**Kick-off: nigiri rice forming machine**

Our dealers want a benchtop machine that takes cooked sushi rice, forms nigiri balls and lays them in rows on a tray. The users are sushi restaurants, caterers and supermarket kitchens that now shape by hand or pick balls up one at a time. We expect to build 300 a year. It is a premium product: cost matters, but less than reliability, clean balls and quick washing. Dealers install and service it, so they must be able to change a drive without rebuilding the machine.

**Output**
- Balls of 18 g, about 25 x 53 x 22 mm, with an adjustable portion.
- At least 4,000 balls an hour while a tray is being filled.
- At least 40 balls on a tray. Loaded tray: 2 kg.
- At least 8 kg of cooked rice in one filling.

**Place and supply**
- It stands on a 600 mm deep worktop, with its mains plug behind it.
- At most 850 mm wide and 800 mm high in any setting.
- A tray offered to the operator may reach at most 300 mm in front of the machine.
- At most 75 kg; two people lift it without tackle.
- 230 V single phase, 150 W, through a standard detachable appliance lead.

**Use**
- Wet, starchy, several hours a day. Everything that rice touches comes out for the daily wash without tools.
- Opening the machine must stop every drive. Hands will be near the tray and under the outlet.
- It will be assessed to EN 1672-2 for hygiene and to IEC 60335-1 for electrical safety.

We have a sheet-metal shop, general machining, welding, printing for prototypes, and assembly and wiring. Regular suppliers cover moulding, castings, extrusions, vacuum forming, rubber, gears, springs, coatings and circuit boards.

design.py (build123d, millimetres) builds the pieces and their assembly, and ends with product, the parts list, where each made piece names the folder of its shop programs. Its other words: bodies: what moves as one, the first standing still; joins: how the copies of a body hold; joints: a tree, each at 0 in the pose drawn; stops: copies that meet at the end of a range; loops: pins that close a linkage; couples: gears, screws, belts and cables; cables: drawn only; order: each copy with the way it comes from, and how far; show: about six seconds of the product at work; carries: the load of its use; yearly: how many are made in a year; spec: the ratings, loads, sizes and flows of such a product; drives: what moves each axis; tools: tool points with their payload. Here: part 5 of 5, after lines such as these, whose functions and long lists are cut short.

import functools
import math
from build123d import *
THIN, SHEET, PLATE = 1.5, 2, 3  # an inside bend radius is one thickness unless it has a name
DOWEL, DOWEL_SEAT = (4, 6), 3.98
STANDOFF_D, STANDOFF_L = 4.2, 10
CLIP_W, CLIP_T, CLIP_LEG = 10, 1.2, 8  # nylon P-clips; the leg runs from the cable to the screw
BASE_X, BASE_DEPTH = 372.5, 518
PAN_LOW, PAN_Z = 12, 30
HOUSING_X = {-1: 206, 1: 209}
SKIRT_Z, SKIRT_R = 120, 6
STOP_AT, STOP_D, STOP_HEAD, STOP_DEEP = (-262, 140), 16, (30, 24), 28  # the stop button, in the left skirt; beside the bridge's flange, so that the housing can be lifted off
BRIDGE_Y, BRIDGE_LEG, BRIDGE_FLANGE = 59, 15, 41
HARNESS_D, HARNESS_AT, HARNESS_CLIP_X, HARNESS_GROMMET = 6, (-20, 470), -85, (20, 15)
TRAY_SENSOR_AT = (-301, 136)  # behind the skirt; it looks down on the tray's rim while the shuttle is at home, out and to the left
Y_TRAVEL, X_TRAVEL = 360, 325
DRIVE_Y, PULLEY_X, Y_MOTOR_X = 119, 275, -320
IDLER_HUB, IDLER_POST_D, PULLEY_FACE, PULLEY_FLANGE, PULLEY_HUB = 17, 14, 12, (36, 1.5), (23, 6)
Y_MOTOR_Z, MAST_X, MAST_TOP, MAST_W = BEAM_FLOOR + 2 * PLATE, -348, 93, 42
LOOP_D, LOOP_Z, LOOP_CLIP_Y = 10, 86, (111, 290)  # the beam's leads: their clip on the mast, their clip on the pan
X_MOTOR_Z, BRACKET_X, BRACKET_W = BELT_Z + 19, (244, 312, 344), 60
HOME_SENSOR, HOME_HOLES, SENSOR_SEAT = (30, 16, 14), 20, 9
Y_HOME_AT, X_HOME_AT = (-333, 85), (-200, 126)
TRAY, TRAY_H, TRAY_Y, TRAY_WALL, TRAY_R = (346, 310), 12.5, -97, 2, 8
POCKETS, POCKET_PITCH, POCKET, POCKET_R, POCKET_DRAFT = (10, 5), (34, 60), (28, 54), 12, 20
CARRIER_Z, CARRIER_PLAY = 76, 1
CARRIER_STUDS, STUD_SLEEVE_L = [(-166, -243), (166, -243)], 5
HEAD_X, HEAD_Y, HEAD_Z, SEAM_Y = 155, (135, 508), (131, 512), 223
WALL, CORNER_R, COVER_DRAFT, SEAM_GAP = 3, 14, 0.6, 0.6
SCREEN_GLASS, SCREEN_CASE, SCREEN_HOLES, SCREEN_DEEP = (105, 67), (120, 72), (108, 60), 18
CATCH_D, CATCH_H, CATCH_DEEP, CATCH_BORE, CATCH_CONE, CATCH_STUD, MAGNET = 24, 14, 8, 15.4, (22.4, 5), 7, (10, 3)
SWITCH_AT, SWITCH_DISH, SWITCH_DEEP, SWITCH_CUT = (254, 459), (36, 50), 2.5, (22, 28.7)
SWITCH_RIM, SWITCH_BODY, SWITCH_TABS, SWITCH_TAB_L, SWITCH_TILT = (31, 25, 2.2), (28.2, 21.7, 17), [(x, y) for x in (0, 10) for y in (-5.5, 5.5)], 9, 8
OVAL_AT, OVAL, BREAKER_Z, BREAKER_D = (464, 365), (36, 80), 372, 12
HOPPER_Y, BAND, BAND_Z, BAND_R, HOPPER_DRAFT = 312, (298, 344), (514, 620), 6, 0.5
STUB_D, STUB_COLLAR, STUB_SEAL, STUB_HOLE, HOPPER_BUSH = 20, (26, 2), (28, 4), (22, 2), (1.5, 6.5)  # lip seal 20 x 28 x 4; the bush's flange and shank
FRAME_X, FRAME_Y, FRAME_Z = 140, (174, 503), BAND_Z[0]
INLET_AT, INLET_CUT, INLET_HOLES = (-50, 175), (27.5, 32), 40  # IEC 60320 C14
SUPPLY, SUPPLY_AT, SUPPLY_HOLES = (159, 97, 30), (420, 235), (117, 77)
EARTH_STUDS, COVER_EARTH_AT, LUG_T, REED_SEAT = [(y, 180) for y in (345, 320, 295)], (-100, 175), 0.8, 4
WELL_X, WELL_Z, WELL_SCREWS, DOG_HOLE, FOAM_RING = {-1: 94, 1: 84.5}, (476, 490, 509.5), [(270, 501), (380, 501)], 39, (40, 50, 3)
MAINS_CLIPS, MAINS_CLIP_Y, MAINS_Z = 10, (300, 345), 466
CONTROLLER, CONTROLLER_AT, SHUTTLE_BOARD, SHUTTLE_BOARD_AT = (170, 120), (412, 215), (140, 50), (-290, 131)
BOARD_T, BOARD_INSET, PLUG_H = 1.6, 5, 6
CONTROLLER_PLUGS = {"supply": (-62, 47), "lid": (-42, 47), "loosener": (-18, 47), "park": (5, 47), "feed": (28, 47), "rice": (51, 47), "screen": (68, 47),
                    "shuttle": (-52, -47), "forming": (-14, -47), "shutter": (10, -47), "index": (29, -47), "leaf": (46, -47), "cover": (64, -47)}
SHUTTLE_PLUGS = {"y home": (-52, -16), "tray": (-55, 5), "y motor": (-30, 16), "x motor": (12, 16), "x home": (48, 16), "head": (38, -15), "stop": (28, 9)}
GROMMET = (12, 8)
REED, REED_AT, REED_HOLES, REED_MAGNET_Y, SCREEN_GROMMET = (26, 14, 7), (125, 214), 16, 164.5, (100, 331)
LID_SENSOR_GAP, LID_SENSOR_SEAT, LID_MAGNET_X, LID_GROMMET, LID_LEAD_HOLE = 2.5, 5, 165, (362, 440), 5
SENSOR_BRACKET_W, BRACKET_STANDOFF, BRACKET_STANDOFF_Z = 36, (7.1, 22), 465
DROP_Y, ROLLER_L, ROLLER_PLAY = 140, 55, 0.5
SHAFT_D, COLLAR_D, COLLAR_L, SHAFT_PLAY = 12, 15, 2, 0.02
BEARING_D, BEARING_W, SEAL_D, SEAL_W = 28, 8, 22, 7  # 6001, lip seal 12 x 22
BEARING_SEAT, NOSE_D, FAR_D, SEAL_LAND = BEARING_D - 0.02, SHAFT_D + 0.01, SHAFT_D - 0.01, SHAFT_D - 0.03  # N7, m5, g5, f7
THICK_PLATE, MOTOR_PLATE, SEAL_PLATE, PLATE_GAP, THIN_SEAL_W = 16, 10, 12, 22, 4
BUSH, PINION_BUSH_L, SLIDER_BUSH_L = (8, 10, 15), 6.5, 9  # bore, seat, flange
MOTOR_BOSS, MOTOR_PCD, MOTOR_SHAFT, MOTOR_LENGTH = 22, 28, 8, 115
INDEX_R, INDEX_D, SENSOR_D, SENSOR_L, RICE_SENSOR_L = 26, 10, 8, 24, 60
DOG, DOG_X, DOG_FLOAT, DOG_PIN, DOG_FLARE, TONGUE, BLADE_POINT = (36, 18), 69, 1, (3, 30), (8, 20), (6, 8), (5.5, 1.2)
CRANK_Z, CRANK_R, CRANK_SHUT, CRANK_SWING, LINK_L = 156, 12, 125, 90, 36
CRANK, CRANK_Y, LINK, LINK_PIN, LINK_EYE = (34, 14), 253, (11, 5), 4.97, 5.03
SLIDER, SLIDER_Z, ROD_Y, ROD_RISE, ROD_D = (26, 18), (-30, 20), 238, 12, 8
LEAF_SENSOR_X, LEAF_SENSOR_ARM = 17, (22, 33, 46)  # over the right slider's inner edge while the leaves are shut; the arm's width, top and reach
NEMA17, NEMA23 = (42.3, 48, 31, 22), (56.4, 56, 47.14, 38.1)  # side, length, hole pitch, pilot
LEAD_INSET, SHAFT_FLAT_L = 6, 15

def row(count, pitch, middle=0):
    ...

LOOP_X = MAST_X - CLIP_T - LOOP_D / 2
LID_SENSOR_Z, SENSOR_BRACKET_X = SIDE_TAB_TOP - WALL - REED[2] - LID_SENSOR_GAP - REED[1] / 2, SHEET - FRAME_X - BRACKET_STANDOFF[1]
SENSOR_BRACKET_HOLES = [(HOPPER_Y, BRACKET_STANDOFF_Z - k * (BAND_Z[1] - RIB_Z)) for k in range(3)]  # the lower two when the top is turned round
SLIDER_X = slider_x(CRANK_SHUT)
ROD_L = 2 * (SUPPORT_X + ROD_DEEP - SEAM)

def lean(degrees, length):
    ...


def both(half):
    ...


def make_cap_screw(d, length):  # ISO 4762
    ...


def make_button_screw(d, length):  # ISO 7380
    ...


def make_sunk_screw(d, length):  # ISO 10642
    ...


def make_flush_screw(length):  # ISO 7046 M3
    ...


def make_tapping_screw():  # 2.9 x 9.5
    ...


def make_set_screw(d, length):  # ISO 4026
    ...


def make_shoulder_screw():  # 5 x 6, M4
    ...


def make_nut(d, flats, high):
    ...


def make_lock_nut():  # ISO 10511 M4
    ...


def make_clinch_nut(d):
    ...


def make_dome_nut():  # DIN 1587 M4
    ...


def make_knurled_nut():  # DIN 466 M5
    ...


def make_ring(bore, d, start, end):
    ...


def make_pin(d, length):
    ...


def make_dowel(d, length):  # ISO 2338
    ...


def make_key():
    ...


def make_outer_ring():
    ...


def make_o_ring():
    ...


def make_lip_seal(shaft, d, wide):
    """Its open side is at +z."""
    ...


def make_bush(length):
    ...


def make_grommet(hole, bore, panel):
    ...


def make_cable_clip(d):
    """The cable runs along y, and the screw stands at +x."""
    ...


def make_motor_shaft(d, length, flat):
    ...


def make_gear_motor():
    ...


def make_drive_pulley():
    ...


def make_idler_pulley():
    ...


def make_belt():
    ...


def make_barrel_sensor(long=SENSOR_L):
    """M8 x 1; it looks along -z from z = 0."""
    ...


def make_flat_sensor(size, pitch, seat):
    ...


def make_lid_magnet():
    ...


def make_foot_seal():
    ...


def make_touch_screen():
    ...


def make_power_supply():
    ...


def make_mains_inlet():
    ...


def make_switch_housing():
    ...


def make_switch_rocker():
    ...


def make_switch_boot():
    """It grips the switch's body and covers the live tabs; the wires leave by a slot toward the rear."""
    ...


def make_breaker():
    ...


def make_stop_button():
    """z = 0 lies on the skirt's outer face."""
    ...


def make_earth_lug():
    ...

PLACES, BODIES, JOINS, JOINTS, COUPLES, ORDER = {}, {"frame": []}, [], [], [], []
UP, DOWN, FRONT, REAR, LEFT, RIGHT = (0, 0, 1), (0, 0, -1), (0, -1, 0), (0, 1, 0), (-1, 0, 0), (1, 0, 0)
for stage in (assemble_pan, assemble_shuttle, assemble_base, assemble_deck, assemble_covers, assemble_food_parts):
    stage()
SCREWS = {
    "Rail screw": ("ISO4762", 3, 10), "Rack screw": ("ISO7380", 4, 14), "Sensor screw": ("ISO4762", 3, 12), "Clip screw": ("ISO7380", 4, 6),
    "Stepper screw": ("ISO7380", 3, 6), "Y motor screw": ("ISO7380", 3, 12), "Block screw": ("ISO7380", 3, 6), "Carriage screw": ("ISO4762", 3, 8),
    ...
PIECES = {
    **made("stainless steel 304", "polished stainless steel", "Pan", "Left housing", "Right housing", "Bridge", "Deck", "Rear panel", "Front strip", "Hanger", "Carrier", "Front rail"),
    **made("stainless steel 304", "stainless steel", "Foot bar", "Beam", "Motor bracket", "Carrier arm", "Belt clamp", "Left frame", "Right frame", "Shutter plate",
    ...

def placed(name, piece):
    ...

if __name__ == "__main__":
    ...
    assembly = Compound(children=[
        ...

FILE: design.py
        *placed("Shutter motor shaft", make_motor_shaft(5, 24, 0.5)),  # Shutter motor shaft
        *placed("Gear motor", make_gear_motor()),  # Gear motor
        *placed("Gear motor shaft", make_motor_shaft(MOTOR_SHAFT, 20, 1)),  # Gear motor shaft
        *placed("Drive pulley", make_drive_pulley()),  # Drive pulley
        *placed("Idler pulley", make_idler_pulley()),  # Idler pulley
        *placed("Idler hub", make_ring(6.1, 12, *both(IDLER_HUB / 2))),  # Idler hub
        *placed("Belt", make_belt()),  # Belt
        *placed("Bearing", make_outer_ring()),  # Bearing

        *placed("Bearing inner ring", make_ring(SHAFT_D, 17.1, 0, BEARING_W)),  # Bearing inner ring
        *placed("Lip seal", make_lip_seal(SEAL_LAND, SEAL_D, SEAL_W)),  # Lip seal
        *placed("Drive shaft seal", make_lip_seal(SEAL_LAND, SEAL_D, THIN_SEAL_W)),  # Drive shaft seal
        *placed("Stub seal", make_lip_seal(STUB_D, *STUB_SEAL)),  # Stub seal
        *placed("Foam ring", make_ring(*FOAM_RING[:2], 0, FOAM_RING[2])),  # Foam ring
        *placed("Foot seal", make_foot_seal()),  # Foot seal
        *placed("Dowel", make_dowel(*DOWEL)),  # Dowel
        *placed("Dog pin", make_dowel(*DOG_PIN)),  # Dog pin
        *placed("Pinion bush", make_bush(PINION_BUSH_L)),  # Pinion bush
        *placed("Key", make_key()),  # Key
        *placed("Guide rod", make_pin(ROD_D, ROD_L)),  # Guide rod
        *placed("Slider bush", make_bush(SLIDER_BUSH_L)),  # Slider bush
        *placed("O-ring", make_o_ring()),  # O-ring
        *placed("Shoulder screw", make_shoulder_screw()),  # Shoulder screw
        *placed("Home sensor", make_flat_sensor(HOME_SENSOR, HOME_HOLES, SENSOR_SEAT)),  # Home sensor
        *placed("Tray sensor", make_flat_sensor(HOME_SENSOR, HOME_HOLES, SENSOR_SEAT)),  # Tray sensor
        *placed("Proximity sensor", make_barrel_sensor()),  # Proximity sensor
        *placed("Rice sensor", make_barrel_sensor(RICE_SENSOR_L)),  # Rice sensor
        *placed("Lid sensor", make_flat_sensor(REED, REED_HOLES, LID_SENSOR_SEAT)),  # Lid sensor
        *placed("Lid magnet", make_lid_magnet()),  # Lid magnet
        *placed("Reed switch", make_flat_sensor(REED, REED_HOLES, REED_SEAT)),  # Reed switch
        *placed("Touch screen", make_touch_screen()),  # Touch screen
        *placed("Power supply", make_power_supply()),  # Power supply
        *placed("Mains inlet", make_mains_inlet()),  # Mains inlet
        *placed("Mains switch", make_switch_housing()),  # Mains switch
        *placed("Switch rocker", make_switch_rocker()),  # Switch rocker
        *placed("Switch boot", make_switch_boot()),  # Switch boot
        *placed("Breaker", make_breaker()),  # Breaker
        *placed("Stop button", make_stop_button()),  # Stop button
        *placed("Stop nut", make_nut(STOP_D, 20, 4)),  # Stop nut
        *placed("Earth lug", make_earth_lug()),  # Earth lug
        *placed("Deck grommet", make_grommet(*HARNESS_GROMMET, PLATE)),  # Deck grommet
        *placed("Loop clip", make_cable_clip(LOOP_D)),  # Loop clip
        *placed("Mains clip", make_cable_clip(MAINS_CLIPS)),  # Mains clip
        *placed("Harness clip", make_cable_clip(HARNESS_D)),  # Harness clip
        *placed("Bulkhead grommet", make_grommet(*GROMMET, SHEET)),  # Bulkhead grommet
        *placed("Magnet", make_pin(*MAGNET)),  # Magnet
        *placed("Standoff", make_ring(3, STANDOFF_D, 0, STANDOFF_L)),  # Standoff
        *placed("Bracket standoff", make_ring(4, BRACKET_STANDOFF[0], 0, BRACKET_STANDOFF[1])),  # Bracket standoff
        *placed("Carrier stud", make_pin(4, 12)),  # Carrier stud
        *placed("Cheek stud", make_pin(4, 6)),  # Cheek stud
        *placed("Cheek nut", make_nut(4, 7, 2)),  # Cheek nut
        *placed("Stud sleeve", make_ring(4.3, 7, 0, STUD_SLEEVE_L)),  # Stud sleeve
        *placed("Earth stud", make_pin(4, 10)),  # Earth stud
        *placed("Dome nut", make_dome_nut()),  # Dome nut
        *placed("Knurled nut", make_knurled_nut()),  # Knurled nut
        *placed("Earth nut", make_lock_nut()),  # Earth nut
        *placed("Sensor nut", make_nut(SENSOR_D, 13, 4)),  # Sensor nut
        *placed("Clinch nut M3", make_clinch_nut(3)),  # Clinch nut M3
        *placed("Clinch nut M4", make_clinch_nut(4)),  # Clinch nut M4
        *placed("Clinch nut M5", make_clinch_nut(5)),  # Clinch nut M5
        *placed("Clinch nut M6", make_clinch_nut(6)),  # Clinch nut M6
        *placed("Flush screw", make_flush_screw(6)),  # Flush screw
        *placed("Long flush screw", make_flush_screw(8)),  # Long flush screw
        *placed("Tie screw", make_tapping_screw()),  # Tie screw
        *placed("Rail screw", make_cap_screw(*SCREWS["Rail screw"][1:])),  # Rail screw
        *placed("Rack screw", make_button_screw(*SCREWS["Rack screw"][1:])),  # Rack screw
        *placed("Sensor screw", make_cap_screw(*SCREWS["Sensor screw"][1:])),  # Sensor screw
        *placed("Clip screw", make_button_screw(*SCREWS["Clip screw"][1:])),  # Clip screw
        *placed("Stepper screw", make_button_screw(*SCREWS["Stepper screw"][1:])),  # Stepper screw
        *placed("Y motor screw", make_button_screw(*SCREWS["Y motor screw"][1:])),  # Y motor screw
        *placed("Block screw", make_button_screw(*SCREWS["Block screw"][1:])),  # Block screw
        *placed("Carriage screw", make_cap_screw(*SCREWS["Carriage screw"][1:])),  # Carriage screw
        *placed("Idler screw", make_cap_screw(*SCREWS["Idler screw"][1:])),  # Idler screw
        *placed("X motor screw", make_cap_screw(*SCREWS["X motor screw"][1:])),  # X motor screw
        *placed("Bracket screw", make_cap_screw(*SCREWS["Bracket screw"][1:])),  # Bracket screw
        *placed("Clamp screw", make_cap_screw(*SCREWS["Clamp screw"][1:])),  # Clamp screw
        *placed("Strip screw", make_button_screw(*SCREWS["Strip screw"][1:])),  # Strip screw
        *placed("Hanger screw", make_button_screw(*SCREWS["Hanger screw"][1:])),  # Hanger screw
        *placed("Bridge screw", make_button_screw(*SCREWS["Bridge screw"][1:])),  # Bridge screw
        *placed("Housing screw", make_button_screw(*SCREWS["Housing screw"][1:])),  # Housing screw
        *placed("Board screw", make_button_screw(*SCREWS["Board screw"][1:])),  # Board screw
        *placed("Gear motor screw", make_cap_screw(*SCREWS["Gear motor screw"][1:])),  # Gear motor screw
        *placed("Gearbox screw", make_cap_screw(*SCREWS["Gearbox screw"][1:])),  # Gearbox screw
        *placed("Shutter screw", make_cap_screw(*SCREWS["Shutter screw"][1:])),  # Shutter screw
        *placed("Gearbox mounting screw", make_button_screw(*SCREWS["Gearbox mounting screw"][1:])),  # Gearbox mounting screw
        *placed("Supply screw", make_button_screw(*SCREWS["Supply screw"][1:])),  # Supply screw
        *placed("Frame screw", make_button_screw(*SCREWS["Frame screw"][1:])),  # Frame screw
        *placed("Reed screw", make_cap_screw(*SCREWS["Reed screw"][1:])),  # Reed screw
        *placed("Head bolt", make_button_screw(*SCREWS["Head bolt"][1:])),  # Head bolt
        *placed("Cover screw", make_button_screw(*SCREWS["Cover screw"][1:])),  # Cover screw
        *placed("Inlet screw", make_button_screw(*SCREWS["Inlet screw"][1:])),  # Inlet screw
        *placed("Flange screw", make_cap_screw(*SCREWS["Flange screw"][1:])),  # Flange screw
        *placed("Sunk gearbox screw", make_sunk_screw(*SCREWS["Sunk gearbox screw"][1:])),  # Sunk gearbox screw
        *placed("Guide screw", make_sunk_screw(*SCREWS["Guide screw"][1:])),  # Guide screw
        *placed("Lid sensor screw", make_cap_screw(*SCREWS["Lid sensor screw"][1:])),  # Lid sensor screw
        *placed("Leaf pin set screw", make_set_screw(*SCREWS["Leaf pin set screw"][1:])),  # Leaf pin set screw
        *placed("Rack pinion set screw", make_set_screw(*SCREWS["Rack pinion set screw"][1:])),  # Rack pinion set screw
        *placed("Pulley set screw", make_set_screw(*SCREWS["Pulley set screw"][1:])),  # Pulley set screw
        *placed("Pinion set screw", make_set_screw(*SCREWS["Pinion set screw"][1:])),  # Pinion set screw
        *placed("Crank set screw", make_set_screw(*SCREWS["Crank set screw"][1:])),  # Crank set screw
    ])


def run(body, d, *corners):
    """Points along straight runs that are joined by bends of a little over three diameters' radius."""
    points = [Vector(*corner) for corner in corners]
    ways = [(b - a).normalized() for a, b in zip(points, points[1:])]
    through = [(points[0], ways[0])]
    for corner, before, after in zip(points[1:], ways, ways[1:]):
        reach = lean(before.get_angle(after) / 2, 3.3 * d)
        through += [(corner - before * reach, before), (corner + after * reach, after)]
    return [[body, [round(v, 2) for v in at], [round(v, 4) for v in way]] for at, way in [*through, (points[-1], ways[-1])]]


def cable(d, *corners, colour="black"):
    return {"d": d, "finish": colour + " plastic", "through": run("frame", d, *corners)}


def tail(copy, index, z, out):
    """Where a lead leaves the back of a motor or sensor, and its first corner."""
    return [tuple((PLACES[copy][index] * Location((0, 0, v))).position) for v in (z, z + math.copysign(out, z))]


def to_controller(plug, lane):
    """The last corner and the end of a lead that plugs into the controller."""
    u, v = CONTROLLER_PLUGS[plug]
    return [(x, CONTROLLER_AT[0] - u, CONTROLLER_AT[1] + v) for x in (lane, FRAME_X - STANDOFF_L - BOARD_T - PLUG_H)]


def to_shuttle(plug, lane):
    u, v = SHUTTLE_PLUGS[plug]
    return [(SHUTTLE_BOARD_AT[0] + u, y, SHUTTLE_BOARD_AT[1] + v) for y in (lane, BASE_DEPTH - STANDOFF_L - BOARD_T - PLUG_H)]


def stepper_lead(copy, size, out):
    """Where the leads leave the side of a stepper's rear cap, and their first corner."""
    return [tuple((PLACES[copy][0] * Location((0, v - size[0] / 2, LEAD_INSET - size[1]))).position) for v in (2, -out)]


LEAD_LANE_Y, RISER_X = 144, -364
IN_LOOP = {"y motor": (1.5, 2.2), "x motor": (-2.6, 0), "x home": (1.5, -2.4)}  # side by side in the clips


def rolling(d, plug, lane, *corners):
    """A lead that leaves the beam by the mast's clip, rolls in a loop to the pan's clip, and rises to the shuttle board behind the hand slots."""
    (aside_x, aside_z), (near, end) = IN_LOOP[plug], to_shuttle(plug, lane)
    x, high, low = LOOP_X + aside_x, LOOP_Z + aside_z, PAN_Z + CLIP_T + LOOP_D / 2 - aside_z
    riser = [(x, LEAD_LANE_Y, corners[-1][2])] * (corners[-1][2] < LOOP_Z)
    moving = run("tray y", d, *corners, *riser, (x, LEAD_LANE_Y, high), (x, LOOP_CLIP_Y[0] - 6, high))
    fixed = run("frame", d, (x, LOOP_CLIP_Y[1] - 6, low), (x, 400, low), (RISER_X, lane, low), (RISER_X, lane, near[2]), near, end)
    return {"d": d, "finish": "grey plastic", "through": moving + fixed}


def from_switch(tab, down_to):
    """A double-insulated wire from a flag receptacle in the boot: behind the well's wall, through both clips, and down past the loosener's gearbox."""
    up, side = SWITCH_TABS[tab]
    x = HEAD_X - SWITCH_DEEP - SWITCH_BODY[2] - (SWITCH_TAB_L + 1.5 if side > 0 else SWITCH_TAB_L / 2 + 1)
    y, z = SWITCH_AT[0] - side + 3.15 * (side < 0), SWITCH_AT[1] + up
    lane, high, back = FRAME_X - SHEET - CLIP_T - MAINS_CLIPS / 2 - math.copysign(1.6, side), MAINS_Z + (1.6 if up else -1.6), 394 if up else 390
    return [(x, y, z), (x, 273, z), (lane, 289, high), (lane, back, high), (lane, back, down_to)]


def lug(index, out):
    """Where a wire leaves an earth lug, and its first corner."""
    return [tuple((PLACES["Earth lug"][index] * Location((16 + v, 0, 2))).position) for v in (0, out)]


def mains_wires():
    (x, z), tabs = INLET_AT, FRAME_Y[1] + SHEET - 32
    breaker = [[(u, y, BREAKER_Z) for u in (96, FRAME_X + WALL - 31)] for y in row(2, 6, OVAL_AT[0])]
    supply = [[(-124, y, h) for h in (350, SUPPLY_AT[1] + SUPPLY[0] / 2)] for y in row(7, -9.5, SUPPLY_AT[0])]
    return [
        cable(3, (x + 7, tabs, z + 3), (x + 7, 452, z + 3), (x + 7, 452, 362), *from_switch(2, 362)[::-1], colour="brown"),
        cable(3, (x - 7, tabs, z + 3), (x - 7, 456, z + 3), (x - 7, 456, 370), *from_switch(3, 370)[::-1], colour="blue"),
        cable(3, *from_switch(0, 410), *breaker[0], colour="brown"),
        cable(3, *from_switch(1, 350), *supply[1], colour="blue"),
        cable(3, *breaker[1][::-1], *supply[0], colour="brown"),
        cable(2.5, (x, tabs, z + 7), (x, 445, z + 7), (-95, 360, 214), *lug(0, 18)[::-1], colour="green"),
        cable(2.5, *lug(1, 18), (-124, 352, 350), *supply[2], colour="green"),
        cable(2.5, *lug(2, 50), (-100, 330, 250), *lug(3, 40)[::-1], colour="green"),
        cable(5, *supply[5][::-1], (70, 474, 335), *to_controller("supply", 80), colour="red"),
    ]


def lid_lead():
    """Down beside the bracket, round a loop that sheds drips and lets the bracket move up, and in under the well."""
    x, (y, z), lane, sag = SENSOR_BRACKET_X - PLATE - REED[2] / 2, LID_GROMMET, HOPPER_Y + SENSOR_BRACKET_W / 2 + 7, SENSOR_BRACKET_HOLES[-1][1]
    outside = [(x, HOPPER_Y + REED[0] / 2, LID_SENSOR_Z), (x, lane, LID_SENSOR_Z), (x, lane, sag), (x, y, sag), (x, y, z)]
    return cable(3, *outside, (-112, y, z), (-112, y, 328), *to_controller("lid", 60))


def filled(column, line):
    """The shuttle's place when this pocket lies under the outlet."""
    return {"tray x": -row(POCKETS[0], POCKET_PITCH[0])[column], "tray y": DROP_Y - row(POCKETS[1], POCKET_PITCH[1], TRAY_Y)[line]}


def balls(count):
    """A ninth of a turn of the lower feed rollers meters 18 g."""
    return {"forming": 60 * count, "feed": 40 * count, "loosener": 45 * count}


DROP = [{"move": {"shutter": CRANK_SWING}, "seconds": 0.15}, {"move": {"shutter": 0}, "seconds": 0.13}]


product = {
    "name": "Nigiri rice ball robot with two-axis tray shuttle",
    "yearly": 300,
    "pieces": PIECES,
    "bodies": BODIES,
    "joins": JOINS,
    "joints": JOINTS,
    "couples": COUPLES,
    "loops": [{"between": [f"{name} link", f"{name} leaf"], "at": [side * SLIDER_X, CRANK_Y, CRANK_Z], "axis": list(REAR)} for name, side in (("left", -1), ("right", 1))],
    "stops": [
        {"joint": "tray y", "at": 0, "between": ["Y rail block-1", "Buffer-1"]},
        {"joint": "tray y", "at": Y_TRAVEL, "between": ["Y rail block-1", "Buffer-3"]},
        {"joint": "tray x", "at": -X_TRAVEL / 2, "between": ["X rail block-1", "Buffer-5"]},
        {"joint": "tray x", "at": X_TRAVEL / 2, "between": ["X rail block-2", "Buffer-6"]},
    ],
    "drives": [  # the steppers run at 1.5 A and are rated at half of what they then hold
        {"joint": "tray y", "by": ["Y motor-1", "Y motor shaft-1"], "rated": 20, "peak": 40, "speed": 300},
        {"joint": "tray x", "by": ["X motor-1", "X motor shaft-1"], "rated": 20, "peak": 40, "speed": 250},
        {"joint": "shutter", "by": ["Shutter motor-1", "Shutter motor shaft-1"], "rated": 0.2, "peak": 0.4, "speed": 900},
        {"joint": "forming", "by": ["Gear motor-1", "Gear motor shaft-1"], "rated": 5, "peak": 8, "speed": 150},
        {"joint": "feed", "by": ["Gear motor-2", "Gear motor shaft-2"], "rated": 5, "peak": 8, "speed": 145},
        {"joint": "loosener", "by": ["Gear motor-3", "Gear motor shaft-3"], "rated": 5, "peak": 8, "speed": 150},
    ],
    "tools": [{"on": "Carrier-1", "at": [0, TRAY_Y, CARRIER_Z + TRAY_H], "payload_kg": 2}],
    # Mains, 100 to 240 V, 1.8 A: fused inlet, two-pole switch, 3 A breaker in the live core, supply.
    # The inlet's earth has a stud of its own on the frame; the supply and the painted rear cover are bonded from two more.
    # 24 V, 6.5 A from the supply feeds the controller (J1): sensors directly, and all six motors through relays K1 and K2 and transistor Q1.
    # 5 V, 1 A from the controller's converter feeds the processor, the screen, the encoders and the stepper drivers' logic.
    # The lid sensor (J2), the cover's reed switch (J13) and the stop button (through J8) have two contacts each; one of each lies in series with K1's coil, the other with K2's.
    # Either relay cuts every drive. Both are force-guided, and the processor starts nothing unless it has seen both drop.
    # They close without load: Q1 comes on afterwards, at a touch on the screen, and charges the motors' capacitors with 1.5 A.
    # Loosener, feed and forming motors, 1 A, limited to 1.6 A: DRV8871 bridges; each six-core lead (J3, J5, J9) carries its encoder too.
    # Steppers, each set to 1.5 A: a DRV8825 on the controller for the shutter (J10), and two on the shuttle board for Y and X.
    # Park (J4), rice (J6), index (J11) and leaf (J12) sensors go to controller inputs, the screen (J7) to its serial port.
    # The shutter guards the forming rollers: unless the leaf sensor sees it shut, gate U6 holds their bridge braked, whatever the processor asks.
    # Both home sensors, the tray sensor and the stop button plug into the shuttle board, which one harness (J8) ties to the controller.
    # Plugs, receptacles, the braid round the rolling loop and the ties that hold the leads to the sheet are not drawn
    "cables": [
        *mains_wires(),
        cable(4, *tail("Gear motor", 0, -MOTOR_LENGTH, 85), *to_controller("forming", 0)),
        cable(4, tail("Gear motor", 1, -MOTOR_LENGTH, 0)[0], *to_controller("feed", 80)),
        cable(4, *tail("Gear motor", 2, -MOTOR_LENGTH, 20), *to_controller("loosener", -20)),
        cable(4, *stepper_lead("Shutter motor", NEMA17, 26), *to_controller("shutter", 50)),
        cable(3, *tail("Proximity sensor", 0, SENSOR_L + 2, 140), *to_controller("index", 80)),
        cable(3, *tail("Proximity sensor", 1, SENSOR_L + 2, 24), (LEAF_SENSOR_X, 290, 227), *to_controller("leaf", 94)),
        cable(3, *tail("Proximity sensor", 2, SENSOR_L + 2, 14), (50, 290, 295), *to_controller("park", 50)),
        cable(3, *tail("Rice sensor", 0, RICE_SENSOR_L + 2, 25), *to_controller("rice", 40)),
        lid_lead(),
        cable(3, (REED_AT[0], FRAME_Y[0], REED_AT[1]), (REED_AT[0], 240, REED_AT[1]), (102, 300, 185), *to_controller("cover", 102)),
        cable(4, (SCREEN_CASE[0] / 2, 123, 445), (74, 123, 445), (74, 123, 412), (SCREEN_GROMMET[0], 155, 395), (SCREEN_GROMMET[0], 155, SCREEN_GROMMET[1]), (SCREEN_GROMMET[0], 208, SCREEN_GROMMET[1]),
              (55, 232, SCREEN_GROMMET[1]), (55, 275, 290), (55, 320, 290), (106, CONTROLLER_AT[0] - CONTROLLER_PLUGS["screen"][0], 290), *to_controller("screen", 106)),
        cable(HARNESS_D, *to_controller("shuttle", 60)[::-1], *[(x, HARNESS_AT[1], z) for x, z in ((-17, 168), (-17, 109), (-45, 109), (HARNESS_CLIP_X + 12, SKIRT_Z - CLIP_T - HARNESS_D / 2))],
              *to_shuttle("head", HARNESS_AT[1]), colour="grey"),
        cable(3, (Y_HOME_AT[0] - 15, 80, 33), (-368, 80, 33), (-368, 486, 33), (-368, 486, 115), *to_shuttle("y home", 486)),
        cable(3, (TRAY_SENSOR_AT[0], BRIDGE_Y, TRAY_SENSOR_AT[1]), (TRAY_SENSOR_AT[0], 440, TRAY_SENSOR_AT[1]), *to_shuttle("tray", 460)),
        cable(4, *[(x, y, STOP_AT[1]) for x, y in ((STOP_AT[0], STOP_DEEP), (STOP_AT[0], 90), (-HOUSING_X[-1] - 3, 140), (-HOUSING_X[-1] - 3, 420))], *to_shuttle("stop", 465)),  # along the deck's wall
        rolling(4, "y motor", 480, *stepper_lead("Y motor", NEMA17, 15), (Y_MOTOR_X + NEMA17[0] / 2 + 15, LEAD_LANE_Y, Y_MOTOR_Z + NEMA17[1] - LEAD_INSET)),
        rolling(4, "x motor", 474, *stepper_lead("X motor", NEMA23, 15), *[(PULLEY_X - NEMA23[0] / 2 - 15, LEAD_LANE_Y, z) for z in (X_MOTOR_Z + NEMA23[1] - LEAD_INSET, 53)]),
        rolling(3, "x home", 468, (X_HOME_AT[0] - 15, X_HOME_AT[1], 57), (-232, X_HOME_AT[1], 57), (-252, LEAD_LANE_Y, 57)),
    ],
    "order": ORDER,
    "show": [
        {"move": {**filled(8, 0), **balls(1)}, "seconds": 1.8}, *DROP,
        {"move": {**filled(9, 0), **balls(2)}, "seconds": 0.5}, *DROP,
        {"move": {**filled(9, 1), **balls(3)}, "seconds": 0.5}, *DROP,
        {"move": {**filled(8, 1), **balls(4)}, "seconds": 0.5}, *DROP,
        {"move": {"tray x": 0, "tray y": 0}, "seconds": 1.8},
    ],
    "carries": [{"on": ["Tray-1"], "newtons": 20}, {"on": ["Hopper-1"], "newtons": 100}],
    "spec": {"grams": 60000, "size": [745, 780, 660], "volts": 230, "watts": 150},
}
